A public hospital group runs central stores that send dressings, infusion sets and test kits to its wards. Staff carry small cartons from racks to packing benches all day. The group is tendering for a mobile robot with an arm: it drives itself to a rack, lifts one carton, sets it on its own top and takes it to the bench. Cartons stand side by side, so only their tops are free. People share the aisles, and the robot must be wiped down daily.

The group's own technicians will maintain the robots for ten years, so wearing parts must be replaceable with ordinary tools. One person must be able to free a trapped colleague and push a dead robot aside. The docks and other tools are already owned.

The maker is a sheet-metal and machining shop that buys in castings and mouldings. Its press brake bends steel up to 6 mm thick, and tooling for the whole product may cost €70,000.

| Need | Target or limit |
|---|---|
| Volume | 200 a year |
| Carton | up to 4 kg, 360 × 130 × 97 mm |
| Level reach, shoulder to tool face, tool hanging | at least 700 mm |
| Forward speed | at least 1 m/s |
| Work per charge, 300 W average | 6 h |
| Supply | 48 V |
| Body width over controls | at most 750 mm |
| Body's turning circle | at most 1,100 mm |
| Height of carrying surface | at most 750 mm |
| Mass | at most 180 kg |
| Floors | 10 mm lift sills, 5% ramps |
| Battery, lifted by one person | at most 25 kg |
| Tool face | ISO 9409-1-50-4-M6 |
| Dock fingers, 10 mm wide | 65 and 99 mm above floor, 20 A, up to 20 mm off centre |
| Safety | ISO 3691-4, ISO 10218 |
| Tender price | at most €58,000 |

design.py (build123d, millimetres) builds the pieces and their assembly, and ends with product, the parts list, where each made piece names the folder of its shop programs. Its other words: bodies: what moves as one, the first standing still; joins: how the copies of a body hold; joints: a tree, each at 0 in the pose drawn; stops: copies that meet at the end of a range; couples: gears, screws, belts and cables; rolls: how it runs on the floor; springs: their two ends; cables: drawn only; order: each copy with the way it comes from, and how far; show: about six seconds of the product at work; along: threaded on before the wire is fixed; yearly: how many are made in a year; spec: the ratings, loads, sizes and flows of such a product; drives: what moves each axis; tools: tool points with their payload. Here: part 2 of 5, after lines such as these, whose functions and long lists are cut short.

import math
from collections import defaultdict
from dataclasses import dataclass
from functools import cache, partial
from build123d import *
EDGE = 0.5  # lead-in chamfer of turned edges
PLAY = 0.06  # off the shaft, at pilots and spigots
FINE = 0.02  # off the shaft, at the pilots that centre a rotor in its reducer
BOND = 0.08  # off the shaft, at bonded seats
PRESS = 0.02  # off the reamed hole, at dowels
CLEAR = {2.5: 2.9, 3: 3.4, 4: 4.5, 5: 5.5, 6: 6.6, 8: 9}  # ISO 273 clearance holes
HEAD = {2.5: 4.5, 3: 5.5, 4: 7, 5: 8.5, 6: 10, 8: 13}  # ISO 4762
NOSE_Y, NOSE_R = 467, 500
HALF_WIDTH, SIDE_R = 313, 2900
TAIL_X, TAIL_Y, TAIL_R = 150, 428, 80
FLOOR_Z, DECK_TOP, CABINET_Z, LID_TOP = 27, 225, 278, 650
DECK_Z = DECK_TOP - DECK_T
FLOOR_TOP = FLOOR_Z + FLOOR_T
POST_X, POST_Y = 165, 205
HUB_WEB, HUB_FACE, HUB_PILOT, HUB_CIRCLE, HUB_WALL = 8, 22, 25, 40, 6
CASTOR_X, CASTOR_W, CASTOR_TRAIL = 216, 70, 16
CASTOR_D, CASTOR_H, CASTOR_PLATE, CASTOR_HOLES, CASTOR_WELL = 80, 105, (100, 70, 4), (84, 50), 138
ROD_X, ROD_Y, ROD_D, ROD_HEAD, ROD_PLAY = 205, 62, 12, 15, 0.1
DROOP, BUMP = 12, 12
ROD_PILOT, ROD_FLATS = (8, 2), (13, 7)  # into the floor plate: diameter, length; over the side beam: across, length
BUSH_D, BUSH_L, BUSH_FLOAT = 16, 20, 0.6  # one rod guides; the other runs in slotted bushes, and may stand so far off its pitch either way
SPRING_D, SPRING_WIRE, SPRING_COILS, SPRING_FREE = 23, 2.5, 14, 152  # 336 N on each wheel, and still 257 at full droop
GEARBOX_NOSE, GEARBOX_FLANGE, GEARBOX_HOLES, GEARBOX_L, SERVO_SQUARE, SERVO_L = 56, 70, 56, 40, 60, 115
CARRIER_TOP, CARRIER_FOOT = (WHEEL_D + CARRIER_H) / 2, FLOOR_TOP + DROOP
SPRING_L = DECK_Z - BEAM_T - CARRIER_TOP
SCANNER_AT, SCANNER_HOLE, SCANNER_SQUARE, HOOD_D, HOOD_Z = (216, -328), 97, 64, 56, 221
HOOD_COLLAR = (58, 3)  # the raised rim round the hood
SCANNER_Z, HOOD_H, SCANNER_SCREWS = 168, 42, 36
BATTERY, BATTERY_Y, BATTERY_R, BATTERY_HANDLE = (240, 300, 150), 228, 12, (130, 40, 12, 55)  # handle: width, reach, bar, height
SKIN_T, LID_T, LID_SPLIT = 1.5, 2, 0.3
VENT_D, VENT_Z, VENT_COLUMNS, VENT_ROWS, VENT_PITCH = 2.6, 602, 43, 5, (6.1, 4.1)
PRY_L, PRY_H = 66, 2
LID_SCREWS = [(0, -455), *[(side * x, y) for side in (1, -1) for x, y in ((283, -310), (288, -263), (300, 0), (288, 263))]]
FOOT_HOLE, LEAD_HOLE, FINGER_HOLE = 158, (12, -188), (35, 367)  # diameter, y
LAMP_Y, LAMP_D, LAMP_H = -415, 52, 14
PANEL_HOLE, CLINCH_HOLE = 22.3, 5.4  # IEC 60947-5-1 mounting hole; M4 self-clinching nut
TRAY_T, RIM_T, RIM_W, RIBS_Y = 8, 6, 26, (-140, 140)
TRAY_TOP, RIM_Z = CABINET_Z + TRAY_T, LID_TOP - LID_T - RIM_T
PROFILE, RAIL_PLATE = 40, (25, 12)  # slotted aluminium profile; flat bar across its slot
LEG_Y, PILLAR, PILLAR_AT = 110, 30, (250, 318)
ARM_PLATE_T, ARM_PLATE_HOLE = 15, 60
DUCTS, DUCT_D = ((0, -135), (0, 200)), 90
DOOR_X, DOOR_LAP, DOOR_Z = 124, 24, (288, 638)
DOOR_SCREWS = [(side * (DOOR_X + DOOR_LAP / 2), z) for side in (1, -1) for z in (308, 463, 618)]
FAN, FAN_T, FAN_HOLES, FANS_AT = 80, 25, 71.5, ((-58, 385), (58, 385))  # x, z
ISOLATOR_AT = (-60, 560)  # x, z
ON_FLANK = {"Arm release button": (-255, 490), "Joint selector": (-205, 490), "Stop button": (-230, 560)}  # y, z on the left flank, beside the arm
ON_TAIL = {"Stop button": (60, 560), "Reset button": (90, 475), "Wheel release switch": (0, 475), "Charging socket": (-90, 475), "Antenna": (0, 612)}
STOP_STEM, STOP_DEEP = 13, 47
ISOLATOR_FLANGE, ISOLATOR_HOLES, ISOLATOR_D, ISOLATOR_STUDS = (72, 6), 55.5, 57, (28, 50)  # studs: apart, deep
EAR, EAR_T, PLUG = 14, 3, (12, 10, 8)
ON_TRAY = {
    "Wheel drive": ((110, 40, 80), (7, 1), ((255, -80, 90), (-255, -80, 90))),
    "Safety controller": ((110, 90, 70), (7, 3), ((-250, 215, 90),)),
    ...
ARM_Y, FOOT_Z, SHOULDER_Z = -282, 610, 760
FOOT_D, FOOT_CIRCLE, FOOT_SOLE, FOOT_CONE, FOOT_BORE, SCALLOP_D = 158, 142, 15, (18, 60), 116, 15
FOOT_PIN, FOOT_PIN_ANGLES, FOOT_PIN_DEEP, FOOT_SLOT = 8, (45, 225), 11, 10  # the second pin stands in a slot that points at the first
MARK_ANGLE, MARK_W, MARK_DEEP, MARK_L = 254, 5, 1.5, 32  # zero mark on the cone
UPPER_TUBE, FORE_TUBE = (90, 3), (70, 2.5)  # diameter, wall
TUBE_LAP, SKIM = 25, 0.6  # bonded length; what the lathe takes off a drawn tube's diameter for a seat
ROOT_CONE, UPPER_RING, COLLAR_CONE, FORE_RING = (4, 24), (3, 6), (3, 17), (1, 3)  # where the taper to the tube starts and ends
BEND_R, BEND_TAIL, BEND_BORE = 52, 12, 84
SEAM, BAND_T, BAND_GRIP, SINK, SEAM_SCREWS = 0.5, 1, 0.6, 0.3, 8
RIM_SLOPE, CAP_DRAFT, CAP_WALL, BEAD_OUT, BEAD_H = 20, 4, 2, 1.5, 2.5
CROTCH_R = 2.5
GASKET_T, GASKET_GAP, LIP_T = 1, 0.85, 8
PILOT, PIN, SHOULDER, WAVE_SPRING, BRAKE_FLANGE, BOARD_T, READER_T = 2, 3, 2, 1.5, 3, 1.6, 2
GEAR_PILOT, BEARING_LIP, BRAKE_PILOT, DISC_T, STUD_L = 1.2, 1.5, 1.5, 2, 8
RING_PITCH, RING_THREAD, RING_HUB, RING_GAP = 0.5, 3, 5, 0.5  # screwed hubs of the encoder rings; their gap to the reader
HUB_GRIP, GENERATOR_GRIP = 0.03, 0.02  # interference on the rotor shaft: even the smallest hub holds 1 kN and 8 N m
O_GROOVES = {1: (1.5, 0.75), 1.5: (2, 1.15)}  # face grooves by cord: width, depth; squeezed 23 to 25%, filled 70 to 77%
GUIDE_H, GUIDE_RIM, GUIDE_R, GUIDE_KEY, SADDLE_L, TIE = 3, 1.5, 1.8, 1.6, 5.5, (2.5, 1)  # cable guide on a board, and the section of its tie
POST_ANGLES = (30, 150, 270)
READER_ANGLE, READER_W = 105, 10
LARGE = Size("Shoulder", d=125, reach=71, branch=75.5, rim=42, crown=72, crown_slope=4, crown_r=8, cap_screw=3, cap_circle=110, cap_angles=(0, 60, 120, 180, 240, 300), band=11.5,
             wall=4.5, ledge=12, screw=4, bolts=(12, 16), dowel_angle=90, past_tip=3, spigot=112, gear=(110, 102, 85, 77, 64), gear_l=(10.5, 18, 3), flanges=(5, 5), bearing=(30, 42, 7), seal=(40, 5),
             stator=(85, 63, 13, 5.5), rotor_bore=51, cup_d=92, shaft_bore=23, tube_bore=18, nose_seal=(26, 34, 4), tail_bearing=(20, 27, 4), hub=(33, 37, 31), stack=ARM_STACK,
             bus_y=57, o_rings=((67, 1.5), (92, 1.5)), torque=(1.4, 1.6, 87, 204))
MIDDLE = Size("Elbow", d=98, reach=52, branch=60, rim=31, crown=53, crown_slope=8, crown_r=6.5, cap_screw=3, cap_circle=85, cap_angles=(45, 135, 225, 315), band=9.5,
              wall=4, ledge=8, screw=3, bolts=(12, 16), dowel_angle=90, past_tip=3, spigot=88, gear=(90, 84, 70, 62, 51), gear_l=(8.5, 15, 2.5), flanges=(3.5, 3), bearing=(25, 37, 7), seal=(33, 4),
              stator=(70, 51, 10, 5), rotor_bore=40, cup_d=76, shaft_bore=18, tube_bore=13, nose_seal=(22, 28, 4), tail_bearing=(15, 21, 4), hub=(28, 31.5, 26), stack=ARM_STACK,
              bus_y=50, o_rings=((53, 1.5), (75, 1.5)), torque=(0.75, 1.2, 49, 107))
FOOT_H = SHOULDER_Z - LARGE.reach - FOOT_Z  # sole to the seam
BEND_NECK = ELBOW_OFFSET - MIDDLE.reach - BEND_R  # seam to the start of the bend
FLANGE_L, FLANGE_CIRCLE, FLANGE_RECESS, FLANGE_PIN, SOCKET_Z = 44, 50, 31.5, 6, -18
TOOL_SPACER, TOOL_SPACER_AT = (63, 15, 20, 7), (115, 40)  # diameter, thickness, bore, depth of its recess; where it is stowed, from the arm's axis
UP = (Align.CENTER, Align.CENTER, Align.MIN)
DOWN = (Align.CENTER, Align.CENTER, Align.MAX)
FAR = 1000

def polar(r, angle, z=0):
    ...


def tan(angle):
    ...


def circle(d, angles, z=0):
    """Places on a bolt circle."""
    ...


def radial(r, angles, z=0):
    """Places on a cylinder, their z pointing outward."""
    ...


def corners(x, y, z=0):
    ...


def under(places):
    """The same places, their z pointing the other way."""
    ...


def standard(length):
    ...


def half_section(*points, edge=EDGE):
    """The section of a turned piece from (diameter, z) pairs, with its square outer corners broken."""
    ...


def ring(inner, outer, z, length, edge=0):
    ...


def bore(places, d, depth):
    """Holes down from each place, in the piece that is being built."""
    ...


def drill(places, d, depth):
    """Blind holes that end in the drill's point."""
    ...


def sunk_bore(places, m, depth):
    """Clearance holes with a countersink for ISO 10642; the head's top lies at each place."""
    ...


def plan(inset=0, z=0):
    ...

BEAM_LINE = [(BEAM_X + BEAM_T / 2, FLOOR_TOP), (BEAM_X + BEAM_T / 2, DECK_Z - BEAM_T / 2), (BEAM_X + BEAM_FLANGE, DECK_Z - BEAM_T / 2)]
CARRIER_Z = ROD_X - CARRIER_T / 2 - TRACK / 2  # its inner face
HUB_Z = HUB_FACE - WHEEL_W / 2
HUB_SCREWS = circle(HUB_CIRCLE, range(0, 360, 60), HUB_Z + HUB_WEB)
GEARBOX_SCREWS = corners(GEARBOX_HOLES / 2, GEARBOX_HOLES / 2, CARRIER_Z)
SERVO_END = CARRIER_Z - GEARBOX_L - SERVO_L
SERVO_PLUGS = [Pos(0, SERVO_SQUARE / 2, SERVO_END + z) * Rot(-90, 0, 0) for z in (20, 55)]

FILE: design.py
def make_guide_rod():
    """Its pilot stands in the floor plate. Its thick head guides the spring, stops the carrier's rise, and ends in two flats for the spanner."""
    (pilot, deep), (across, flats), d = ROD_PILOT, ROD_FLATS, ROD_D - ROD_PLAY
    stop, top = CARRIER_TOP + BUMP - FLOOR_TOP, DECK_Z - FLOOR_TOP + flats
    with BuildPart() as part:
        revolve(half_section((0, -deep), (pilot - PLAY, -deep), (pilot - PLAY, 0), (d, 0), (d, stop), (ROD_HEAD, stop), (ROD_HEAD, top), (0, top), edge=0.3), Axis.Z)
        bore(under([Pos(0, 0, -deep)]), 6, 16)
        with Locations((0, 0, top)), GridLocations(across + ROD_HEAD, 0, 2, 1):
            Box(ROD_HEAD, ROD_HEAD, flats, align=DOWN, mode=Mode.SUBTRACT)
    return part.part


def make_wheel_spring():
    return ring(SPRING_D - 2 * SPRING_WIRE, SPRING_D, 0, SPRING_L)


def make_guide_bush():
    return ring(ROD_D, BUSH_D + 2 * PRESS, 0, BUSH_L, 0.4)


def make_slotted_bush():
    """Guides across the robot and floats along it. It is pressed in on a flatted mandrel that takes its bearing from the other rod's seat."""
    with BuildPart() as part:
        add(make_guide_bush())
        with BuildSketch():
            SlotCenterToCenter(2 * BUSH_FLOAT, ROD_D, rotation=90)
        extrude(amount=BUSH_L, mode=Mode.SUBTRACT)
    return part.part


def make_wheel_gearbox():
    end, flange = HUB_Z - 10, 10
    with BuildPart() as part:
        revolve(half_section((0, CARRIER_Z - GEARBOX_L), (64, CARRIER_Z - GEARBOX_L), (64, CARRIER_Z - 1), (GEARBOX_NOSE - PLAY, CARRIER_Z - 1), (GEARBOX_NOSE - PLAY, end),
                             (36.1, end), (36.1, end - 20), (42, end - 20), (42, end - 26), (0, end - 26)), Axis.Z)
        with BuildSketch(Plane.XY.offset(CARRIER_Z)):
            RectangleRounded(GEARBOX_FLANGE, GEARBOX_FLANGE, 5)
        extrude(amount=-flange)
        bore(GEARBOX_SCREWS, 5, flange)
    return part.part


def make_wheel_flange():
    end = HUB_Z - 10
    with BuildPart() as part:
        revolve(half_section((0, end - 25.9), (41.9, end - 25.9), (41.9, end - 20.1), (36, end - 20.1), (36, end + 0.5), (54, end + 0.5), (54, HUB_Z), (HUB_PILOT - PLAY, HUB_Z),
                             (HUB_PILOT - PLAY, HUB_Z + 5), (0, HUB_Z + 5)), Axis.Z)
        bore([Pos(0, 0, -HUB_WEB) * p for p in HUB_SCREWS], 5, 9)
    return part.part


def make_wheel_motor():
    with BuildPart() as part:
        with BuildSketch(Plane.XY.offset(SERVO_END)) as section:
            Rectangle(SERVO_SQUARE, SERVO_SQUARE)
            chamfer(section.vertices(), 6)
        extrude(amount=SERVO_L)
        with Locations(*SERVO_PLUGS):
            Cylinder(8, 12, align=UP)
    return part.part


CASTOR_AXLE = Plane((0, -CASTOR_TRAIL, CASTOR_D / 2 - CASTOR_H), x_dir=(0, 1, 0), z_dir=(1, 0, 0)).location


def make_castor_plate():
    with BuildPart() as part:
        with BuildSketch():
            RectangleRounded(*CASTOR_PLATE[:2], 8)
            with Locations(*corners(CASTOR_HOLES[0] / 2, CASTOR_HOLES[1] / 2)):
                Circle(CLEAR[6] / 2, mode=Mode.SUBTRACT)
        extrude(amount=-CASTOR_PLATE[2])
        revolve(half_section((0, -1), (40, -1), (40, -9), (46, -9), (46, -13), (0, -13)), Axis.Z)  # swivel race
    return part.part


def make_castor_fork():
    """Swivel ring, a single leg between the twin wheels, and the axle."""
    with BuildPart() as part:
        revolve(half_section((40.1, -4.5), (60, -4.5), (60, -19), (0, -19), (0, -13.05), (46.1, -13.05), (46.1, -8.95), (40.1, -8.95)), Axis.Z)
        with BuildSketch(Plane.YZ):
            Polygon((-26, -18), (-CASTOR_TRAIL - 12, CASTOR_D / 2 - CASTOR_H - 12), (-CASTOR_TRAIL + 12, CASTOR_D / 2 - CASTOR_H - 12), (24, -18), align=None)
        extrude(amount=6, both=True)
        side = CASTOR_W / 2
        add(CASTOR_AXLE * revolve(half_section((0, -side), (20, -side), (20, 3 - side), (12, 3 - side), (12, side - 3), (20, side - 3), (20, side), (0, side)), Axis.Z, mode=Mode.PRIVATE))
    return part.part


def make_castor_wheel():
    side = CASTOR_W / 2
    with BuildPart() as part:
        revolve(half_section((12.06, 6.2), (CASTOR_D, 6.2), (CASTOR_D, side), (44, side), (42, side - 3.2), (12.06, side - 3.2), edge=0), Axis.Z)
        fillet(part.edges().filter_by(GeomType.CIRCLE).group_by(SortBy.RADIUS)[-1], 2.5)
    return part.part


# ---------------------------------------------------------------- cabinet

LEGS = [Pos(0, ARM_Y, 0) * p for p in corners(POST_X, LEG_Y)]
RAIL_START, RAIL_END = ARM_Y - LEG_Y - PROFILE / 2, POST_Y + PROFILE / 2
RAIL_HOLES = [Pos(0, y, PROFILE / 2) for y in (ARM_Y - LEG_Y, ARM_Y + LEG_Y, -POST_Y, POST_Y)]
LEG_L = FOOT_Z - ARM_PLATE_T - TRAY_TOP - PROFILE


def profile(size):
    """Square aluminium profile with four T-slots and a core hole for the end thread."""
    k = size / 40
    slot = [(4.1, 20), (4.1, 15.7), (10, 15.7), (10, 13.5), (4.3, 7.8), (-4.3, 7.8), (-10, 13.5), (-10, 15.7), (-4.1, 15.7), (-4.1, 20)]
    with BuildSketch() as section:
        RectangleRounded(size, size, 3 * k)
        with PolarLocations(0, 4):
            Polygon(*[(k * x, k * y) for x, y in slot], align=None, mode=Mode.SUBTRACT)
        with GridLocations(30 * k, 30 * k, 2, 2):
            Rectangle(5.6 * k, 5.6 * k, mode=Mode.SUBTRACT)
        Circle(3.4 * k, mode=Mode.SUBTRACT)
    return section.sketch


def tapped_profile(size, length, m):
    with BuildPart() as part:
        extrude(profile(size), length)
        bore([Pos(0, 0, length), Rot(180, 0, 0)], m, 3.5 * m)
    return part.part


def make_post():
    with BuildPart() as part:
        extrude(profile(PROFILE), CABINET_Z - DECK_Z)
        bore(under([Location()]), 8.5, FAR)
    return part.part


def make_leg():
    return tapped_profile(PROFILE, LEG_L, 8)


def make_pillar():
    return tapped_profile(PILLAR, RIM_Z - TRAY_TOP, 6)


def make_rail():
    with BuildPart() as part:
        extrude(Plane.XZ.offset(-RAIL_END) * profile(PROFILE), RAIL_END - RAIL_START)
        bore(RAIL_HOLES, 8.2, PROFILE)
    return part.part


def unit_places(name, z):
    return [Pos(x, y, z) * Rot(0, 0, turn) for x, y, turn in ON_TRAY[name][2]]


def ear_holes(z):
    return [at * Pos(side * (size[0] + EAR) / 2, 0, 0) for name, (size, _, _) in ON_TRAY.items() for at in unit_places(name, z) for side in (1, -1)]


def make_rail_plate():
    """Bridges the rail's slot under a through-bolt, whose 16 kN then press the rail's shoulders with 25 MPa."""
    with BuildPart() as part:
        Box(PROFILE, *RAIL_PLATE, align=UP)
        bore([Pos(0, 0, RAIL_PLATE[1])], CLEAR[8], RAIL_PLATE[1])
    return part.part


def make_tray():
    """The cabinet's floor."""
    with BuildPart() as part:
        with BuildSketch():
            add(plan(SKIN_T + 0.5))
            with Locations(*DUCTS):
                Circle(DUCT_D / 2, mode=Mode.SUBTRACT)
            with Locations(*corners(POST_X, POST_Y)):
                Circle(CLEAR[8] / 2, mode=Mode.SUBTRACT)
            with Locations(*corners(ROD_X, ROD_Y)):
                Circle(ROD_HEAD / 2 + 2, mode=Mode.SUBTRACT)  # the guide rods lift through here when a wheel module is changed
        extrude(amount=TRAY_T)
        sunk_bore(under(LEGS), 8, TRAY_T)
        sunk_bore(under(corners(*PILLAR_AT)), 6, TRAY_T)
        bore(ear_holes(TRAY_T), 5, TRAY_T)
    return part.part


def grommet(d, t):
    with BuildPart() as part:
        revolve(half_section((d - 6, -2), (d + 6, -2), (d + 6, 0), (d, 0), (d, t), (d + 6, t), (d + 6, t + 2), (d - 6, t + 2)), Axis.Z)
    return part.part


def make_arm_plate():
    with BuildPart() as part:
        with BuildSketch():
            RectangleRounded(2 * POST_X + PROFILE, 2 * LEG_Y + PROFILE, 10)
            Circle(ARM_PLATE_HOLE / 2, mode=Mode.SUBTRACT)
            with Locations(*corners(POST_X, LEG_Y)):
                Circle(CLEAR[8] / 2, mode=Mode.SUBTRACT)
        extrude(amount=-ARM_PLATE_T)
        bore(circle(FOOT_CIRCLE, range(0, 360, 90)), 8, ARM_PLATE_T)
        bore(circle(FOOT_CIRCLE, FOOT_PIN_ANGLES), FOOT_PIN - PRESS, ARM_PLATE_T)
        bore([Pos(*TOOL_SPACER_AT) * p for p in circle(FLANGE_CIRCLE, FLANGE_ANGLES)], 6, ARM_PLATE_T)  # the tool spacer is stowed here
    return part.part


def facing_tail(x, y, z):
    return Plane((x, y, z), x_dir=(-1, 0, 0), z_dir=(0, 1, 0)).location


def vents():
    """Places of the vent holes on the nose; the end columns are shorter."""
    for i in range(VENT_COLUMNS):
        angle = 270 + math.degrees((i - (VENT_COLUMNS - 1) / 2) * VENT_PITCH[0] / NOSE_R)
        for j in range(1, VENT_ROWS - 1) if i in (0, VENT_COLUMNS - 1) else range(VENT_ROWS):
            yield Pos(0, NOSE_R - NOSE_Y) * radial(NOSE_R + 1, [angle], VENT_Z + (j - (VENT_ROWS - 1) / 2) * VENT_PITCH[1])[0]


FLANK = {name: Pos(SIDE_R - HALF_WIDTH, 0) * radial(SIDE_R, [180 - math.degrees(math.asin(y / SIDE_R))], z)[0] for name, (y, z) in ON_FLANK.items()}
STOP_Y, STOP_Z = ON_FLANK["Stop button"]
MORE_STOPS = [Pos(HALF_WIDTH - SIDE_R, 0) * radial(SIDE_R, [math.degrees(math.asin(STOP_Y / SIDE_R))], STOP_Z)[0], Pos(0, NOSE_R - NOSE_Y) * radial(NOSE_R, [270], STOP_Z)[0]]  # on the right flank and the nose


def make_cabinet_skin():
    top = LID_TOP - LID_T
    with BuildPart() as part:
        extrude(plan(0, CABINET_Z), top - CABINET_Z)
        extrude(plan(SKIN_T, CABINET_Z), top - CABINET_Z, mode=Mode.SUBTRACT)
        with Locations((0, TAIL_Y, top)):
            Box(2 * DOOR_X, 20, FAR, mode=Mode.SUBTRACT)
        with Locations((0, 0, top)):
            Box(FAR, PRY_L, 2 * PRY_H, mode=Mode.SUBTRACT)  # to lift the lid
        bore(list(vents()), VENT_D, 4)
        bore([at * Pos(0, 0, 1) for at in [*FLANK.values(), *MORE_STOPS]], PANEL_HOLE, 4)
        bore([facing_tail(x, TAIL_Y, z) for x, z in DOOR_SCREWS], CLINCH_HOLE, SKIN_T)  # for clinch nuts
    return part.part


def make_cabinet_rim():
    """Frame inside the top of the skin, which the lids are screwed to."""
    with BuildPart() as part:
        with BuildSketch() as frame:
            add(plan(SKIN_T))
            add(plan(SKIN_T + RIM_W), mode=Mode.SUBTRACT)
            with Locations(*[(0, y) for y in RIBS_Y]):
                Rectangle(2 * HALF_WIDTH - RIM_W, RIM_W)
            with Locations(*corners(*PILLAR_AT)):
                Circle(PILLAR)
        extrude(amount=RIM_T)
        bore([Pos(x, y, RIM_T) for x, y in LID_SCREWS], 4, RIM_T)
        sunk_bore(corners(*PILLAR_AT, RIM_T), 6, RIM_T)
    return part.part


def lid(keep, holes):
    with BuildPart() as part:
        with BuildSketch():
            add(plan())
            split(bisect_by=Plane.XZ.offset(-ARM_Y + (LID_SPLIT if keep == Keep.TOP else -LID_SPLIT) / 2), keep=keep)
            for d, y in ((FOOT_HOLE, ARM_Y), *holes):
                with Locations((0, y)):
                    Circle(d / 2, mode=Mode.SUBTRACT)
            with Locations(*LID_SCREWS):
                Circle(CLEAR[4] / 2, mode=Mode.SUBTRACT)
        extrude(amount=LID_T)
    return part.part


def make_front_lid():
    return lid(Keep.TOP, [(PANEL_HOLE, LAMP_Y)])


def make_rear_lid():
    return lid(Keep.BOTTOM, [LEAD_HOLE, FINGER_HOLE])


ISOLATOR_SCREWS = corners(ISOLATOR_HOLES / 2, ISOLATOR_HOLES / 2)


def make_tail_panel():
    """Seen from behind."""
    with BuildPart() as part:
        with BuildSketch():
            with Locations((0, sum(DOOR_Z) / 2)):
                RectangleRounded(2 * (DOOR_X + DOOR_LAP), DOOR_Z[1] - DOOR_Z[0], 5)
            with Locations(*DOOR_SCREWS):
                Circle(CLEAR[4] / 2, mode=Mode.SUBTRACT)
            with Locations(*[(-x, z) for x, z in ON_TAIL.values()]):
                Circle(PANEL_HOLE / 2, mode=Mode.SUBTRACT)
            with Locations((-ISOLATOR_AT[0], ISOLATOR_AT[1])):
                Circle(ISOLATOR_D / 2 + 1, mode=Mode.SUBTRACT)
                with Locations(*ISOLATOR_SCREWS):
                    Circle(CLINCH_HOLE / 2, mode=Mode.SUBTRACT)
            with Locations(*FANS_AT):
                with GridLocations(FAN_HOLES, FAN_HOLES, 2, 2):
                    Circle(CLEAR[4] / 2, mode=Mode.SUBTRACT)
                for k in range(-4, 5):  # finger guard
                    with Locations((0, 7.5 * k)):
                        SlotOverall(2 * round(math.sqrt((FAN / 2 - 3) ** 2 - (7.5 * k) ** 2)), 4.5, mode=Mode.SUBTRACT)
        extrude(amount=SKIN_T)
    return part.part


# ---------------------------------------------------------------- bought electrics


def plug_places(size, grid):
    (l, w, h), (columns, rows) = size, grid
    return [Pos((i + 0.5) * l / columns - l / 2, (j + 0.5) * w / rows - w / 2, h) for j in range(rows) for i in range(columns)]


def eared_unit(size, grid):
    """A case with a screw ear at each end and its plugs on top."""
    l, w, h = size
    with BuildPart() as part:
        with BuildSketch():
            RectangleRounded(l + 2 * EAR, min(w, 60), 3)
            with GridLocations(l + EAR, 0, 2, 1):
                Circle(CLEAR[5] / 2, mode=Mode.SUBTRACT)
        extrude(amount=EAR_T)
        with BuildSketch():
            RectangleRounded(l, w, 3)
        extrude(amount=h)
        if l > 100:  # cooling ribs
            with Locations((0, 0, h / 2)), GridLocations(l / 10, w, 9, 2):
                Box(l / 20, 6, 0.7 * h, mode=Mode.SUBTRACT)
        with Locations(*plug_places(size, grid)):
            Box(*PLUG, align=UP)
    return part.part


BATTERY_PLUGS = [facing_tail(x, BATTERY[1] / 2, 113) for x in (28, -28, 0)]  # plus, minus, data


def make_battery():
    """Its handle and its plugs face the door."""
    width, reach, bar, height = BATTERY_HANDLE
    with BuildPart() as part:
        Box(*BATTERY, align=UP)
        fillet(part.edges().filter_by(Axis.X).group_by(Axis.Z)[-1], BATTERY_R)
        fillet(part.edges().filter_by(Axis.X).group_by(Axis.Z)[0], 5)
        with BuildSketch(Plane.XY.offset(height)), Locations((0, BATTERY[1] / 2)):
            RectangleRounded(width, 2 * reach, bar + 4)
            RectangleRounded(width - 2 * bar, 2 * (reach - bar), 4, mode=Mode.SUBTRACT)
        extrude(amount=bar / 2, both=True)
        with Locations(*BATTERY_PLUGS):
            Box(20, 16, PLUG[2], align=UP)
    return part.part


SCANNER_HOLES = [Pos(side * SCANNER_SCREWS / 2, 0, 0) for side in (1, -1)]


def make_scanner_body():
    with BuildPart() as part:
        Box(SCANNER_SQUARE, SCANNER_SQUARE, HOOD_Z - SCANNER_Z, align=UP, rotation=(0, 0, 45))
        chamfer(part.edges().group_by(Axis.Z)[-1], 1.5)
        add(ring(HOOD_D - 4, HOOD_COLLAR[0], HOOD_Z - SCANNER_Z, HOOD_COLLAR[1], EDGE))
        bore(under(SCANNER_HOLES), 4, 10)
    return part.part


def make_scanner_hood():
    with BuildPart() as part:
        with Locations((0, 0, HOOD_Z - SCANNER_Z)):
            Cone(HOOD_D / 2 - 3, HOOD_D / 2, HOOD_H, align=UP)
        fillet(part.edges().group_by(Axis.Z)[-1], 3)
    return part.part


def make_scanner_plug():
    with BuildPart() as part:
        with Locations(Rot(0, 0, 45) * Pos(SCANNER_SQUARE / 2, 0, 4)):
            Box(14, 44, BEAM_LINE[1][1] - SCANNER_Z - 8, align=(Align.MIN, Align.CENTER, Align.MIN))
        fillet(part.edges().filter_by(Axis.Z), 2)
    return part.part


def panel_stem():
    """The threaded 22 mm body of a panel unit, behind the panel's face at z = 0."""
    Cylinder(11, STOP_STEM, align=DOWN)


def make_panel_nut():
    with BuildPart() as part:
        add(ring(22, 29, -6, 6, EDGE))
        with PolarLocations(14.5, 12):
            Cylinder(1.4, 6, align=DOWN, mode=Mode.SUBTRACT)
    return part.part


def make_status_lamp():
    with BuildPart() as part:
        Cylinder(LAMP_D / 2, LAMP_H, align=UP)
        fillet(part.edges().group_by(Axis.Z)[-1], 1)
        panel_stem()
    return part.part


def make_stop_button():
    with BuildPart() as part:
        revolve(half_section((0, 0), (29.5, 0), (29.5, 11), (18, 11), (18, 20), (30, 20), (30, 39), (0, 39), edge=0), Axis.Z)
        fillet(part.edges().group_by(Axis.Z)[-1], 9.5)
        panel_stem()
    return part.part


def make_push_button():
    with BuildPart() as part:
        revolve(half_section((0, 0), (29.5, 0), (29.5, 11), (24, 11), (24, 9), (22.5, 9), (22.5, 11), (0, 11)), Axis.Z)
        panel_stem()
    return part.part


def make_key_switch():
    with BuildPart() as part:
        revolve(half_section((0, 0), (29.5, 0), (29.5, 11), (20, 11), (20, 17), (0, 17)), Axis.Z)
        with Locations((0, 0, 17)):
            Box(2, 8, 10, align=DOWN, mode=Mode.SUBTRACT)
        panel_stem()
    return part.part


def make_charging_socket():
    with BuildPart() as part:
        revolve(half_section((0, 0), (32, 0), (32, 3), (26, 3), (26, 16), (0, 16)), Axis.Z)
        bore(circle(10, (0, 180), 16), 4, 12)
        bore(circle(12, (60, 120), 16), 2, 12)  # the plug bridges these pilot contacts
        panel_stem()
    return part.part


def make_antenna():
    with BuildPart() as part:
        Cylinder(22, 18, align=UP)
        fillet(part.edges().group_by(Axis.Z)[-1], 10)
        panel_stem()
    return part.part


def make_contact_block():
    """The contacts of a button or switch, which clip on behind the nut."""
    with BuildPart() as part:
        with Locations((0, 0, -STOP_STEM)):
            Box(20, 38, STOP_DEEP - STOP_STEM, align=DOWN)
    return part.part


def make_isolator():
    with BuildPart() as part:
        with BuildSketch():
            RectangleRounded(ISOLATOR_FLANGE[0], ISOLATOR_FLANGE[0], 6)
        extrude(amount=ISOLATOR_FLANGE[1])
        Cylinder(24, 14, align=UP)
        Box(12, 46, 28, align=UP)
        fillet(part.edges().group_by(Axis.Z)[-1], 3)
        Cylinder(ISOLATOR_D / 2, 32, align=DOWN)
        with GridLocations(ISOLATOR_STUDS[0], 0, 2, 1):
            Cylinder(5, ISOLATOR_STUDS[1], align=DOWN)
        bore(under(ISOLATOR_SCREWS), CLEAR[4], ISOLATOR_FLANGE[1])
    return part.part


FAN_SCREWS = corners(FAN_HOLES / 2, FAN_HOLES / 2)


def make_fan_frame():
    with BuildPart() as part:
        with BuildSketch():
            RectangleRounded(FAN, FAN, 3.5)
            Circle(FAN / 2 - 2, mode=Mode.SUBTRACT)
        extrude(amount=-FAN_T)
        with Locations((0, 0, -FAN_T)):
            Cylinder(17.5, 3, align=UP)
            Box(FAN - 2, 4, 3, align=UP)
            Box(4, FAN - 2, 3, align=UP)
        bore(FAN_SCREWS, 4.3, FAN_T)
    return part.part


def make_fan_rotor():
    with BuildPart() as part:
        with Locations((0, 0, 3 - FAN_T)):
            Cylinder(17.5, FAN_T - 4, align=UP)
        with Locations(*[Rot(0, 0, 360 / 7 * k) * Pos(26, 0, 1 - FAN_T / 2) * Rot(50, 0, 0) for k in range(7)]):
            Box(21, 21, 1)
    return part.part


# ---------------------------------------------------------------- arm: castings and caps


def socket_place(s, branch=None):
    """The seam at the end of a housing's branch; z points out of the branch."""
    return Plane((0, (branch or s.branch) + SEAM, s.reach), x_dir=(1, 0, 0), z_dir=(0, 1, 0)).location


def rim_plane(s, lift=0):
    return Plane((0, 0, s.reach + s.rim + lift), x_dir=(1, 0, 0), z_dir=(0, -tan(RIM_SLOPE), 1))


def cut_socket(s, at=Location()):
    """Takes a spigot: bore, lead-in, seat for the band, radial screws and the slot of the clocking pin."""
    add(at * revolve(half_section((0, s.spigot_end), (s.spigot, s.spigot_end), (s.spigot, -SEAM - EDGE), (s.spigot + 2 * EDGE, -SEAM), (0, -SEAM), edge=0), Axis.Z, mode=Mode.PRIVATE), mode=Mode.SUBTRACT)
    add(at * ring(s.d - 2 * BAND_T, s.d + 16, -SEAM - s.band, s.band + 1), mode=Mode.SUBTRACT)
    sunk_bore([at * p for p in radial(s.r - BAND_T - SINK, s.angles, s.screw_z)], s.screw, s.r - s.spigot / 2)
    with Locations(at * Pos(0, -s.spigot / 2 - 2, s.screw_z - PIN / 2 - 0.5)):
        Box(PIN + 0.1, 10, s.band, align=UP, mode=Mode.SUBTRACT)


def cut_spigot_holes(s, depth):
    """Tapped holes for the radial screws and the hole of the clocking pin."""
    bore(radial(s.spigot / 2, s.angles, s.screw_z), s.screw, depth)
    bore(radial(s.spigot / 2, [270], s.screw_z), PIN - PRESS, min(depth, 7))


def housing_body(s, branch, low, high):
    """Barrel and branch, blended at the crotch."""
    with BuildPart() as body:
        with Locations((0, 0, low)):
            Cylinder(s.r, high - low, align=UP, rotation=(0, 0, -90))
        with Locations(Plane((0, 0, s.reach), x_dir=(0, 0, 1), z_dir=(0, 1, 0))):
            Cylinder(s.r - 0.4, branch, align=UP)
        fillet(body.edges().filter_by(GeomType.BSPLINE), CROTCH_R)
    return body.part

def housing_room(s, branch, stock=0, run_out=0):
    """The cored room: the way through the ledge and the lip, the relief between them, and the passage from the branch."""
    back = s.seat_z + s.ledge
    with BuildPart() as relief:
        with Locations((0, 0, back)):
            Cylinder(s.r - s.wall, s.d, align=UP, rotation=(0, 0, -90))
        split(bisect_by=rim_plane(s, -LIP_T), keep=Keep.BOTTOM)
        fillet(relief.edges().filter_by(GeomType.LINE, reverse=True), 2)
    with BuildPart() as passage:
        with Locations(Plane((0, 0, s.reach), x_dir=(0, 0, 1), z_dir=(0, 1, 0))):
            Cylinder(s.spigot / 2 - SHOULDER - 0.5, branch + run_out, align=UP)
        Cylinder(s.r - 0.2, back + 2.5, align=UP, rotation=(0, 0, -90), mode=Mode.SUBTRACT)
    with BuildPart() as room:
        gear, opening, top = s.gear[0] - 2 * stock, s.opening - 2 * stock, s.reach + s.rim + s.r * tan(RIM_SLOPE) + 1 + run_out
        lead_in = [(gear, -run_out)] if stock else [(gear + 2 * EDGE, 0), (gear, EDGE)]
        revolve(half_section((0, -run_out), *lead_in, (gear, s.seat_z - stock), (opening, s.seat_z - stock), (opening, top), (0, top), edge=0), Axis.Z)
        add([relief.part, passage.part])
    return room.part


def cap_screws(s):
    """(place on the housing's lip, height of the head's seat, length) for each screw of a cap."""
    for a in s.cap_angles:
        p = polar(s.cap_circle / 2, a)
        lip, seat = s.reach + s.rim + p.Y * tan(RIM_SLOPE), s.reach + s.crown + p.Y * tan(s.crown_slope) - s.crown_r - 1
        yield Vector(p.X, p.Y, lip), seat, standard(seat - lip + 2.2 * s.cap_screw)


def housing(s, branch):
    with BuildPart() as part:
        add(housing_body(s, branch, 0, s.reach + s.d))
        split(bisect_by=rim_plane(s), keep=Keep.BOTTOM)
        add(housing_room(s, branch), mode=Mode.SUBTRACT)
        cut_socket(s, socket_place(s, branch))
        bore(under(circle(s.gear[1], s.gear_angles, s.seat_z)), s.screw, s.ledge + 4)  # gear screws
        bore(under(circle(s.gear[1], [270], s.seat_z)), PIN - PRESS, s.ledge + 4)
        for lip, _, _ in cap_screws(s):
            bore([Pos(lip + (0, 0, 2))], CLEAR[s.cap_screw] + 0.1, 3)  # a flat start for the drill
            bore([Pos(lip)], s.cap_screw, LIP_T + 6)
    return part.part


def cap_dome(s, inset):
    """The cap's drafted wall and slanted crown, inset from the outside."""
    low = s.reach + s.rim - (s.r + 6) * tan(RIM_SLOPE)
    with BuildPart() as dome:
        with Locations((0, 0, low)):
            Cone(s.r + 0.4 - inset, s.r + 0.4 - inset - s.d * tan(CAP_DRAFT), s.d, align=UP, rotation=(0, 0, -90))
        split(bisect_by=Plane((0, 0, s.reach + s.crown - inset), x_dir=(1, 0, 0), z_dir=(0, -tan(s.crown_slope), 1)), keep=Keep.BOTTOM)
        fillet(dome.faces().filter_by(GeomType.PLANE).sort_by(Axis.Z)[-1].edges(), s.crown_r - inset)
    return dome.part


def cap_outside(s):
    """Dome and bead, with a notch for each screw head."""
    with BuildPart() as bead:
        with Locations((0, 0, s.reach)):
            Cylinder(s.r + BEAD_OUT, s.d, align=UP, rotation=(0, 0, -90))
        split(bisect_by=rim_plane(s, GASKET_GAP + BEAD_H), keep=Keep.BOTTOM)
        fillet(bead.faces().filter_by(GeomType.PLANE).sort_by(Axis.Z)[-1].edges(), 1)
    with BuildPart() as outside:
        add(cap_dome(s, 0))
        width = HEAD[s.cap_screw] + 0.5
        for (lip, seat, _), a in zip(cap_screws(s), s.cap_angles):
            with BuildSketch(Plane((lip.X, lip.Y, seat), x_dir=polar(1, a), z_dir=(0, 0, 1))):
                with Locations((6, 0)):
                    SlotCenterToCenter(12, width)
            extrude(amount=s.crown_r + 4, taper=-1, mode=Mode.SUBTRACT)
        add(bead.part)
        split(bisect_by=rim_plane(s, GASKET_GAP), keep=Keep.TOP)
    return outside.part


def cap_inside(s):
    """The room under the cap, round its bosses, and the screw holes."""
    with BuildPart() as inside:
        add(cap_dome(s, CAP_WALL))
        width = HEAD[s.cap_screw] + 2.6
        for (lip, seat, _), a in zip(cap_screws(s), s.cap_angles):
            start = lip.Z - 4
            with BuildSketch(Plane((lip.X, lip.Y, start), x_dir=polar(1, a), z_dir=(0, 0, 1))):
                with Locations((5, 0)):
                    SlotCenterToCenter(10, width)
            extrude(amount=seat + s.crown_r + 4 - start, taper=-0.6, mode=Mode.SUBTRACT)
        for lip, seat, _ in cap_screws(s):
            with Locations((lip.X, lip.Y, seat)):
                Cone(CLEAR[s.cap_screw] / 2 + (seat - lip.Z + 4) * tan(0.6), CLEAR[s.cap_screw] / 2, seat - lip.Z + 4, align=DOWN)
    return inside.part


def cap(s):
    with BuildPart() as part:
        add(cap_outside(s))
        add(cap_inside(s), mode=Mode.SUBTRACT)
    return part.part


def gasket(s):
    """Flat, to lie on the slanted lip."""
    stretch = math.hypot(1, tan(RIM_SLOPE))
    with BuildPart() as part:
        with BuildSketch():
            Ellipse(s.r, s.r * stretch)
            Ellipse(s.opening / 2 + 0.2, (s.opening / 2 + 0.2) * stretch, mode=Mode.SUBTRACT)
            with Locations(*[(lip.X, lip.Y * stretch) for lip, _, _ in cap_screws(s)]):
                Circle(s.cap_screw / 2 + 0.6, mode=Mode.SUBTRACT)
        extrude(amount=GASKET_T)
    return part.part


def band(s):
    """Flat ring, stretched over a seam and its radial screws; its stretch is drawn as BAND_GRIP."""
    return ring(s.d - 2 * BAND_T - BAND_GRIP, s.d, -SEAM - s.band, s.band + 0.3)


def bend_body(d, neck, tail):
    """A quarter bend of diameter d, from a neck along z to a tail along y."""
    with BuildPart() as body:
        with BuildSketch(Plane.XY.offset(-BEND_NECK)) as section:
            Circle(d / 2)
        revolve(axis=Axis((0, BEND_R, -BEND_NECK), (1, 0, 0)), revolution_arc=90)
        extrude(section.sketch, neck)
        with BuildSketch(Plane((0, BEND_R, -BEND_NECK - BEND_R), x_dir=(1, 0, 0), z_dir=(0, 1, 0))):
            Circle(d / 2)
        extrude(amount=tail)
    return body.part


BEND_SOCKET = Plane((0, BEND_R + BEND_TAIL + SEAM, -BEND_NECK - BEND_R), x_dir=(1, 0, 0), z_dir=(0, 1, 0)).location


def make_elbow_bend():
    with BuildPart() as part:
        add(bend_body(MIDDLE.d, BEND_NECK - SEAM, BEND_TAIL))
        add(bend_body(BEND_BORE, BEND_NECK, BEND_TAIL + 1), mode=Mode.SUBTRACT)
        cut_socket(MIDDLE)
        cut_socket(MIDDLE, BEND_SOCKET)
    return part.part


# ---------------------------------------------------------------- arm: inside a joint


def o_ring(inside, cord):
    with BuildPart() as part:
        Torus((inside + cord) / 2, cord / 2)
    return part.part


def face_groove(size, z):
    """Down from a face at z; the O-ring lies against the outer wall."""
    (width, depth), outside = O_GROOVES[size[1]], size[0] + 2 * size[1]
    return ring(outside - 2 * width, outside, z - depth, depth)


def front_groove(s):
    return Rot(180, 0, 0) * face_groove(s.o_rings[1], -s.plate_z)


def output_flange(s):
    """Its lip seal runs on the rotor shaft's nose, and its O-ring lies between the teeth and the screws: they shut the grease in."""
    spigot, (_, seal, width) = s.spigot - PLAY, s.nose_seal
    with BuildPart() as part:
        revolve(half_section((s.tube_bore, s.spigot_end), (spigot, s.spigot_end), (spigot, -SEAM), (s.gear[2], -SEAM), (s.gear[2], s.spline_z), (seal, s.spline_z), (seal, s.spline_z - width),
                             (s.tube_d + FINE, s.spline_z - width), (s.tube_d + FINE, s.tube_start), (s.tube_bore, s.tube_start)), Axis.Z)
        with Locations(*under(circle(s.gear[3], s.output_angles, s.spigot_end))):
            CounterBoreHole(CLEAR[s.screw] / 2, HEAD[s.screw] / 2 + 0.25, s.screw + 0.3)
        bore(under(circle(s.gear[3], [s.dowel_angle], s.spigot_end)), PIN - PRESS, s.band)
        add(face_groove(s.o_rings[0], s.spline_z), mode=Mode.SUBTRACT)
        cut_spigot_holes(s, radial_depth(s))
    return part.part


def radial_length(s):
    return standard(s.r - BAND_T - SINK - s.spigot / 2 + 2 * s.screw)


def radial_depth(s):
    return radial_length(s) - (s.r - BAND_T - SINK - s.spigot / 2) + s.past_tip


def cable_tube(s):
    """Turns with the output and shields the cable from the rotor. Its tail runs in a ball bearing, next to the thread of the output encoder."""
    return ring(s.tube_bore, s.tube_d - FINE / 2, s.tube_start, s.tube_end - s.tube_start, 0.25)


def cut_gear_holes(s, z, depth):
    bore(under(circle(s.gear[1], s.gear_angles, z)), CLEAR[s.screw], depth)
    bore(under(circle(s.gear[1], [270], z)), PIN + 0.1, depth)


def front_plate(s):
    """Centres in the flexspline's rim and centres the motor cup. It carries the O-ring on that rim, the lip seal, and the floating front bearing with its wave spring."""
    outside, spigot, pilot, hub, nose = s.gear[0] - 0.3, s.hat_d - FINE, s.stator[0] + BOND - FINE, s.bearing[1] + 6, s.seal[0] + 5
    web, end, lip, seat, tip = s.cup_z + 2.5, s.front_z + s.bearing[2], s.bearing[0] + 4.5, s.bearing[1] + PRESS / 2, s.plate_z - s.seal[1]
    with BuildPart() as part:
        revolve(half_section((s.seal[0], tip), (nose, tip), (nose, s.plate_z - GEAR_PILOT), (spigot, s.plate_z - GEAR_PILOT), (spigot, s.plate_z), (outside, s.plate_z), (outside, s.cup_z),
                             (pilot, s.cup_z), (pilot, web), (hub, web), (hub, end), (seat, end), (seat, s.plate_z + 1), (lip, s.plate_z + 1), (lip, s.plate_z), (s.seal[0], s.plate_z)), Axis.Z)
        cut_gear_holes(s, s.plate_z, s.flanges[0])
        add(front_groove(s), mode=Mode.SUBTRACT)
    return part.part


def motor_cup(s):
    """Holds the stator and the brake. The rear bearing locates the rotor: its outer ring lies between the lip and the brake's pilot."""
    k, outside, seat, room = s.stack, s.gear[0] - 0.3, s.stator[0] + BOND, s.stator[0] - 2.4
    stop, lip, bearing = s.stator_z + s.stator[2], s.bearing[1] - 3.5, s.bearing[1] + PRESS / 2
    with BuildPart() as part:
        revolve(half_section((seat, s.cup_z), (outside, s.cup_z), (outside, s.seat_z), (s.cup_d, s.seat_z), (s.cup_d, s.brake_z), (bearing, s.brake_z), (bearing, s.rear_z),
                             (lip, s.rear_z), (lip, s.wall_z), (room, s.wall_z), (room, stop), (seat, stop)), Axis.Z)
        cut_gear_holes(s, s.cup_z, s.flanges[1])
        bore(circle(2 * k.post_r, POST_ANGLES, s.brake_z), k.screw, 6.5)
        for at, d in k.plug_holes(s.brake_z):
            drill([at], d, s.brake_z - s.wall_z + 2)
    return part.part


def rotor_shaft(s):
    """Hollow. From the front: track of the nose seal, seat and flat of the wave generator, front journal, magnets, rear journal, seat of the hub."""
    journal, shoulder, seat, track = s.bearing[0] + PRESS / 2, s.bearing[0] + 2.5, s.rotor_bore - BOND, s.nose_seal[0]
    nose, cam, neck, rotor, tail = s.spline_z - s.nose_seal[2] + 0.7, s.spline_z + 1, s.ring_z - 0.5, s.stator_z - 2, s.tail_z - 1.5
    front, behind, cam_d, tail_d = s.front_z + s.bearing[2], rotor + s.stator[2] + 4, s.seat_d + GENERATOR_GRIP, s.seat_d + HUB_GRIP
    with BuildPart() as part:
        revolve(half_section((s.shaft_bore, nose), (track, nose), (track, cam), (cam_d, cam), (cam_d, neck), (journal, neck), (journal, front), (shoulder, front), (shoulder, rotor - 1.5),
                             (s.rotor_bore + 2, rotor - 1.5), (s.rotor_bore + 2, rotor), (seat, rotor), (seat, behind), (shoulder, behind), (shoulder, s.rear_z), (journal, s.rear_z),
                             (journal, s.hub_z - 0.3), (tail_d, s.hub_z - 0.3), (tail_d, tail), (s.shaft_bore, tail), edge=0.3), Axis.Z)
        with Locations((s.flat - FINE, 0, cam)):
            Box(3, s.seat_d, neck - cam, align=(Align.MIN, Align.CENTER, Align.MIN), mode=Mode.SUBTRACT)
    return part.part


def hub_section(s):
    flats, points, seat = s.hub
    nose, neck, lip, bearing, top = s.bearing[0] + 2.5, flats - 0.2, s.tail_bearing[1] - 3, s.tail_bearing[1] - PRESS / 2, s.encoder_z + RING_HUB
    start, end = s.hub_z + 1, s.disc_z + DISC_T + 0.6
    return half_section((s.seat_d, s.hub_z), (nose, s.hub_z), (nose, start), (points, start), (points, end), (neck, end), (neck, s.encoder_z), (seat - FINE, s.encoder_z), (seat - FINE, top),
                        (bearing, top), (bearing, s.tail_z), (lip, s.tail_z), (lip, s.tail_z - 1), (s.seat_d, s.tail_z - 1), edge=0.25)


def rotor_hub(s):
    """Pressed on against the rear bearing's inner ring. Its hexagon drives the brake disc; it carries the motor encoder and the cable tube's bearing."""
    with BuildPart() as part:
        revolve(hub_section(s), Axis.Z)
        with BuildSketch(Plane.XY.offset(s.hub_z)):
            Circle(s.hub[1])
            RegularPolygon(s.hub[0] / 2, 6, major_radius=False, mode=Mode.SUBTRACT)
        extrude(amount=s.encoder_z - s.hub_z, mode=Mode.SUBTRACT)
    return part.part


def cut_keyed_bore(s, z, length):
    with BuildSketch(Plane.XY.offset(z)) as hole:
        Circle(s.seat_d / 2)
        split(bisect_by=Plane.YZ.offset(s.flat), keep=Keep.BOTTOM)
    extrude(hole.sketch, length, mode=Mode.SUBTRACT)


def gear_race(s, side):
    """The crossed roller track, as points of a section."""
    d, z, size = s.gear[2] + 2 + side, s.ring_z + s.gear_l[1] / 2, s.gear_l[1] / 6
    return [(d, z - size), (d + 2 * size, z), (d, z + size)]


def gear_outer_ring(s):
    outside, race = s.gear[0] - PLAY, gear_race(s, 0.1)
    with BuildPart() as part:
        revolve(half_section((race[0][0], s.ring_z), (outside, s.ring_z), (outside, s.hat_z), (race[0][0], s.hat_z), *race[::-1]), Axis.Z)
        bore(under(circle(s.gear[1], s.gear_angles, s.ring_z)), CLEAR[s.screw], s.gear_l[1])
    return part.part


def gear_flexspline(s):
    """Hat form: the toothed tube, the diaphragm and the rim that is screwed to the housing."""
    pitch, outside, rim, z = s.gear[4], s.gear[0] - PLAY, s.hat_d, s.hat_z + 0.2
    with BuildPart() as part:
        revolve(half_section((pitch - 1, s.spline_z + 1), (pitch, s.spline_z + 1), (pitch, z), (rim, z), (rim, s.hat_z), (outside, s.hat_z), (outside, s.plate_z), (rim, s.plate_z),
                             (rim, z + 0.4), (pitch - 1, z + 0.4), edge=0), Axis.Z)
        cut_gear_holes(s, s.hat_z, s.gear_l[2])
    return part.part


def gear_circular_spline(s):
    """The rigid ring, with the inner ring of the output bearing."""
    teeth, outside, race, step = s.gear[4] + 0.1, s.gear[2] - PLAY, gear_race(s, 0), s.ring_z - 0.5
    with BuildPart() as part:
        revolve(half_section((teeth, s.spline_z), (outside, s.spline_z), (outside, step), (race[0][0], step), *race, (race[0][0], s.hat_z - 0.5), (teeth + 2, s.hat_z - 0.5), (teeth + 2, step), (teeth, step)), Axis.Z)
        bore(under(circle(s.gear[3], s.output_angles, s.spline_z)), s.screw, 3.5 * s.screw)
        bore(under(circle(s.gear[3], [s.dowel_angle], s.spline_z)), PIN + PRESS, 5)
    return part.part


def gear_wave_generator(s):
    low, high, outside = s.spline_z + 1, s.ring_z - 0.5, s.gear[4] - 1.1
    with BuildPart() as part:
        revolve(half_section((0, low), (outside - 9, low), (outside - 9, low + 1), (outside - 3, low + 1), (outside - 3, low), (outside, low), (outside, high), (0, high), edge=0), Axis.Z)
        cut_keyed_bore(s, low, high - low)
    return part.part


def motor_stator(s):
    """Laminations with 18 slots, and the potted end windings."""
    outside, inside, stack, ends = s.stator
    with BuildPart() as part:
        add(ring(inside, outside, s.stator_z, stack, 0.3))
        with Locations((0, 0, s.stator_z)), PolarLocations(inside / 2, 18):
            Box(2.4, 1.2, stack, align=UP, mode=Mode.SUBTRACT)
        add([ring(inside + 2.6, outside - 4, z, ends, 1) for z in (s.stator_z - ends, s.stator_z + stack)])
    return part.part


def motor_rotor(s):
    """Steel ring with 16 magnets."""
    outside, z, length = s.stator[1] - 1.2, s.stator_z - 2, s.stator[2] + 4
    with BuildPart() as part:
        add(ring(s.rotor_bore, outside, z, length, 0.3))
        with Locations((0, 0, z)), PolarLocations(outside / 2, 16):
            Box(4, 0.6, length, align=UP, mode=Mode.SUBTRACT)
    return part.part


def bearing_ring(size, outer):
    inside, outside, width = size
    d, far = inside + 0.32 * (outside - inside) + (0.1 if outer else 0), outside if outer else inside
    with BuildPart() as part:
        revolve(half_section((far, 0), (d, 0), (d, width / 2 - 0.4), (d + 0.6, width / 2), (d, width / 2 + 0.4), (d, width), (far, width), edge=0), Axis.Z)
        chamfer([e for e in part.edges().filter_by(GeomType.CIRCLE) if abs(2 * e.radius - far) < 0.01], 0.3)
    return part.part


def lip_seal(shaft, seat, width):
    """Open toward the grease at z = 0."""
    outside = seat + 0.2  # the rubber rim is oversize
    with BuildPart() as part:
        revolve(half_section((outside, width), (outside, 0), (outside - 1.6, 0), (outside - 1.6, width - 1), (shaft + 2.6, width - 1), (shaft + 2.6, 0.6), (shaft + 1, 0.6),
                             (shaft - 0.3, 1.3), (shaft + 1.2, width), edge=0.25), Axis.Z)
    return part.part


def wave_spring(s):
    """Three waves, drawn 0.3 higher than the room in which they press."""
    t, outside = 0.3, s.bearing[1] - 0.9
    wave = (WAVE_SPRING + 0.3 - t) / 2
    rims = [Edge.make_spline([polar(d / 2, a, wave + wave * math.cos(math.radians(3 * a))) for a in range(0, 360, 15)], periodic=True) for d in (outside - 3.4, outside)]
    with BuildPart() as part:
        extrude(Face.make_surface_from_curves(*rims), amount=t, dir=(0, 0, 1))
    return part.part


def brake_body(s):
    """Counter plate, sprung armature and coil. Its flange lies under the standoffs, and its pilot retains the rear bearing."""
    k, z, wide, narrow, pilot = s.stack, s.brake_z, s.hub[1] + 0.6, s.hub[0] + 1, s.bearing[1] - PLAY / 2
    flange, disc, room, top = 2 * k.post_r + 7, k.brake_d - 5, s.disc_z + DISC_T + 0.1, s.encoder_z - 1
    with BuildPart() as part:
        revolve(half_section((wide, s.hub_z), (pilot, s.hub_z), (pilot, z), (flange, z), (flange, s.disc_z), (k.brake_d, s.disc_z), (k.brake_d, top), (narrow, top), (narrow, room + 1.2),
                             (wide, room + 1.2), (wide, room), (disc, room), (disc, s.disc_z), (wide, s.disc_z), edge=0.2), Axis.Z)
        bore(circle(2 * k.post_r, POST_ANGLES, s.disc_z), CLEAR[k.screw], BRAKE_FLANGE)
        with Locations(*[Rot(0, 0, k.lead_angle(use)) * Pos(k.lead_r - k.lead / 2 - 1, 0, z) for use in ("motor", "thermistor")]):
            Box(10, 3 * k.lead + 2, BRAKE_FLANGE, align=(Align.MIN, Align.CENTER, Align.MIN), mode=Mode.SUBTRACT)
    return part.part


def brake_disc(s):
    """Slides on the hub's hexagon, whose flats it presses with 12 MPa at most."""
    with BuildPart() as part:
        with Locations((0, 0, s.disc_z + 0.05)):
            Cylinder(s.stack.brake_d / 2 - 3.5, DISC_T, align=UP)
        with BuildSketch(Plane.XY.offset(s.disc_z)):
            RegularPolygon((s.hub[0] + PLAY) / 2, 6, major_radius=False)
            Circle(s.hub[1] / 2 + 0.2, mode=Mode.INTERSECT)
        extrude(amount=2 * DISC_T, mode=Mode.SUBTRACT)
    return part.part


def motor_encoder(s):
    """Screws onto the rotor hub, over a pilot and against a shoulder; two notches take the spanner."""
    hole, inner, outer, z = s.hub[2], s.stack.encoder_d[0] + 2, s.stack.encoder_d[1], s.encoder_z
    with BuildPart() as part:
        revolve(half_section((hole, z), (outer, z), (outer, s.track_z), (inner, s.track_z), (inner, z + RING_HUB), (hole, z + RING_HUB), edge=0.2), Axis.Z)
        with Locations((0, 0, z)), GridLocations(outer, 0, 2, 1):
            Box(3, 3, RING_HUB, align=UP, mode=Mode.SUBTRACT)
    return part.part


def output_encoder(s):
    """Screws onto the cable tube, over a pilot, until its lip meets the tube's end; a socket takes its hexagon."""
    hole, hub, outer, z, top = s.tube_d, s.tube_d + 3, s.stack.encoder_d[0], s.encoder_z + 2, s.tube_end + 1
    with BuildPart() as part:
        revolve(half_section((hole, z), (hub, z), (hub, s.track_z - 1.5), (outer, s.track_z - 1.5), (outer, s.track_z), (hub, s.track_z), (hub, top), (s.tube_bore, top),
                             (s.tube_bore, s.tube_end), (hole, s.tube_end), edge=0.2), Axis.Z)
        with BuildSketch(Plane.XY.offset(s.track_z)):
            Circle(hub)
            RegularPolygon(hole / 2 + 1, 6, major_radius=False, mode=Mode.SUBTRACT)
        extrude(amount=top - s.track_z, mode=Mode.SUBTRACT)
    return part.part


def encoder_reader(k):
    """Reads both nested rings; soldered under the driver board, clear of the power transistors."""
    inner, outer = k.board_hole / 2 + 2.5, k.encoder_d[1] / 2 + 0.5
    with BuildPart() as part:
        with BuildSketch(Plane.XY.rotated((0, 0, READER_ANGLE))), Locations(((inner + outer) / 2, 0)):
            RectangleRounded(outer - inner, READER_W, 1)
        extrude(amount=-READER_T)
    return part.part


def round_board(k):
    with BuildPart() as part:
        with BuildSketch() as outline:
            Circle(k.board_d / 2)
            split(bisect_by=Plane.XZ.offset(-k.board_flat))
            Circle(k.board_hole / 2, mode=Mode.SUBTRACT)
            with Locations((0, k.board_hole / 2)):
                Circle(GUIDE_KEY / 2 + 0.1, mode=Mode.SUBTRACT)
            with Locations(*k.posts):
                Circle(k.screw / 2 + 0.1, mode=Mode.SUBTRACT)
            for kind, x, y, way in k.sockets.values():
                for behind, d, count, pitch in kind.holes:
                    with Locations(Pos(x, y) * Rot(0, 0, way) * Pos(-kind.plug[1] - behind, 0)), GridLocations(0, pitch, 1, count):
                        Circle(d / 2, mode=Mode.SUBTRACT)
        extrude(outline.sketch, BOARD_T)
    return part.part


def plug_socket(k):
    """The cable leaves the plug at the origin, toward +y."""
    behind = (Align.CENTER, Align.MAX, Align.MIN)
    with BuildPart() as part:
        Box(*k.plug, align=behind)
        if k.latch:
            Box(k.plug[0] / 2, k.plug[1] + k.header[1] / 2, k.latch, align=behind)
        with Locations((0, -k.plug[1])):
            Box(*k.header, align=behind)
        with Locations((0, -k.plug[1] - k.header[1])):
            Box(*k.legs, 0.7 * k.header[2], align=behind)
    return part.part


def cable_guide(k):
    """Lines a board's middle hole, keyed in its notch. The bus comes over its round mouth and is tied to its saddle, so that twist and pull end there; the board's top is z = 0."""
    with BuildPart() as part:
        revolve(half_section((k.guide_bore, -BOARD_T), (k.board_hole - 0.2, -BOARD_T), (k.board_hole - 0.2, 0), (k.board_hole + 2 * GUIDE_RIM, 0), (k.board_hole + 2 * GUIDE_RIM, GUIDE_H),
                             (k.guide_bore, GUIDE_H), edge=0), Axis.Z)
        mouths = part.edges().filter_by(GeomType.CIRCLE).group_by(SortBy.RADIUS)[0].sort_by(Axis.Z)
        fillet(mouths[-1], GUIDE_R)
        fillet(mouths[0], 0.4)
        with Locations((0, k.board_hole / 2, 0)):
            Cylinder(GUIDE_KEY / 2, BOARD_T, align=DOWN)
        with BuildSketch(Plane.XY.rotated((0, 0, k.saddle))):
            RectangleRounded(k.board_hole / 2 + SADDLE_L, k.saddle_w, 1, align=(Align.MIN, Align.CENTER))
            Circle(k.board_hole / 2 + GUIDE_RIM - 0.2, mode=Mode.SUBTRACT)
        extrude(amount=GUIDE_H)
        with Locations(Rot(0, 0, k.saddle) * Pos(k.tie_r, 0)):
            Box(TIE[0] + 0.3, k.saddle_w, TIE[1] + 0.3, align=UP, mode=Mode.SUBTRACT)
    return part.part


def cable_tie(k):
    """Through the saddle and over the cores, in the guide's frame turned so that x runs along the saddle."""
    (width, t), high = TIE, GUIDE_H + max(k.cores) + 0.1
    with BuildPart() as part:
        with BuildSketch(Plane.YZ.offset(k.tie_r)), Locations((0, (high + t + 0.3) / 2)):
            RectangleRounded(k.saddle_w + 2 * t, high + t - 0.3, t)
            Rectangle(k.saddle_w, high - t - 0.3, mode=Mode.SUBTRACT)
        extrude(amount=width / 2, both=True)
        with Locations((k.tie_r, 0, high)):
            Box(4.4, 4.4, 3.2, align=UP)
    return part.part


def standoff(k):
    with BuildPart() as part:
        with BuildSketch():
            RegularPolygon(k.screw / 2 + 1.25, 6, major_radius=False)
        extrude(amount=k.post_l)
        Cylinder(k.screw / 2, STUD_L, align=DOWN)
        bore([Pos(0, 0, k.post_l)], k.screw, 6)
    return part.part


# ---------------------------------------------------------------- arm: foot, tubes and tool flange


def mark_plane():
    """On the foot's cone, at the top of the zero mark; x runs down the slope."""
    top, low = polar(LARGE.r, MARK_ANGLE, FOOT_CONE[1] - FOOT_H), polar(FOOT_D / 2, MARK_ANGLE, FOOT_CONE[0] - FOOT_H)
    return Plane(top, x_dir=low - top, z_dir=(low - top).cross(polar(1, MARK_ANGLE + 90)))


def make_foot():
    s, sole, neck = LARGE, -FOOT_H, LARGE.spigot - 4 * SHOULDER
    with BuildPart() as part:
        revolve(half_section((FOOT_BORE, sole), (FOOT_D, sole), (FOOT_D, sole + FOOT_CONE[0]), (s.d, sole + FOOT_CONE[1]), (s.d, -SEAM), (neck, -SEAM), (neck, s.spigot_end - 10),
                             (FOOT_BORE, sole + FOOT_CONE[1] - 18)), Axis.Z)
        cut_socket(s)
        with BuildSketch(Plane.XY.offset(sole + FOOT_SOLE)), PolarLocations(FOOT_CIRCLE / 2 + 5, 4):
            SlotCenterToCenter(10, SCALLOP_D)
        extrude(amount=FOOT_CONE[1], mode=Mode.SUBTRACT)
        bore(circle(FOOT_CIRCLE, range(0, 360, 90), sole + FOOT_SOLE), 8.5, FOOT_SOLE)
        bore(under(circle(FOOT_CIRCLE, FOOT_PIN_ANGLES[:1], sole)), FOOT_PIN + PRESS, FOOT_PIN_DEEP)
        with BuildSketch(Plane.XY.offset(sole)), PolarLocations(FOOT_CIRCLE / 2, 1, FOOT_PIN_ANGLES[1]):
            SlotOverall(FOOT_SLOT, FOOT_PIN + PLAY)
        extrude(amount=FOOT_PIN_DEEP, mode=Mode.SUBTRACT)
        with BuildSketch(mark_plane().offset(-MARK_DEEP)), Locations((MARK_L / 2 + 2, 0)):
            SlotOverall(MARK_L, MARK_W + 0.2)
        extrude(amount=2 * MARK_DEEP, mode=Mode.SUBTRACT)
    return part.part


def tube_end(s, tube, taper):
    """A spigot for a housing's branch, a polished taper, and a nose that is bonded into the tube."""
    spigot, nose = s.spigot - PLAY, tube[0] - 2 * tube[1] + SKIM - BOND
    inside = min(s.spigot - 6 * s.screw, nose - 7)
    with BuildPart() as part:
        revolve(half_section((inside, s.spigot_end), (spigot, s.spigot_end), (spigot, 0), (s.d, 0), (s.d, taper[0]), (tube[0] + 1, taper[1]), (nose, taper[1]), (nose, taper[1] + TUBE_LAP),
                             (nose - 7, taper[1] + TUBE_LAP), *([(nose - 7, taper[1]), (inside, 2)] if nose - 7 > inside else [])), Axis.Z)
        cut_spigot_holes(s, (s.spigot - inside) / 2 + 1)
    return part.part


def make_upper_arm_root():
    return tube_end(LARGE, UPPER_TUBE, ROOT_CONE)


def make_upper_arm_ring():
    return tube_end(MIDDLE, UPPER_TUBE, UPPER_RING)


def make_forearm_collar():
    return tube_end(MIDDLE, FORE_TUBE, COLLAR_CONE)
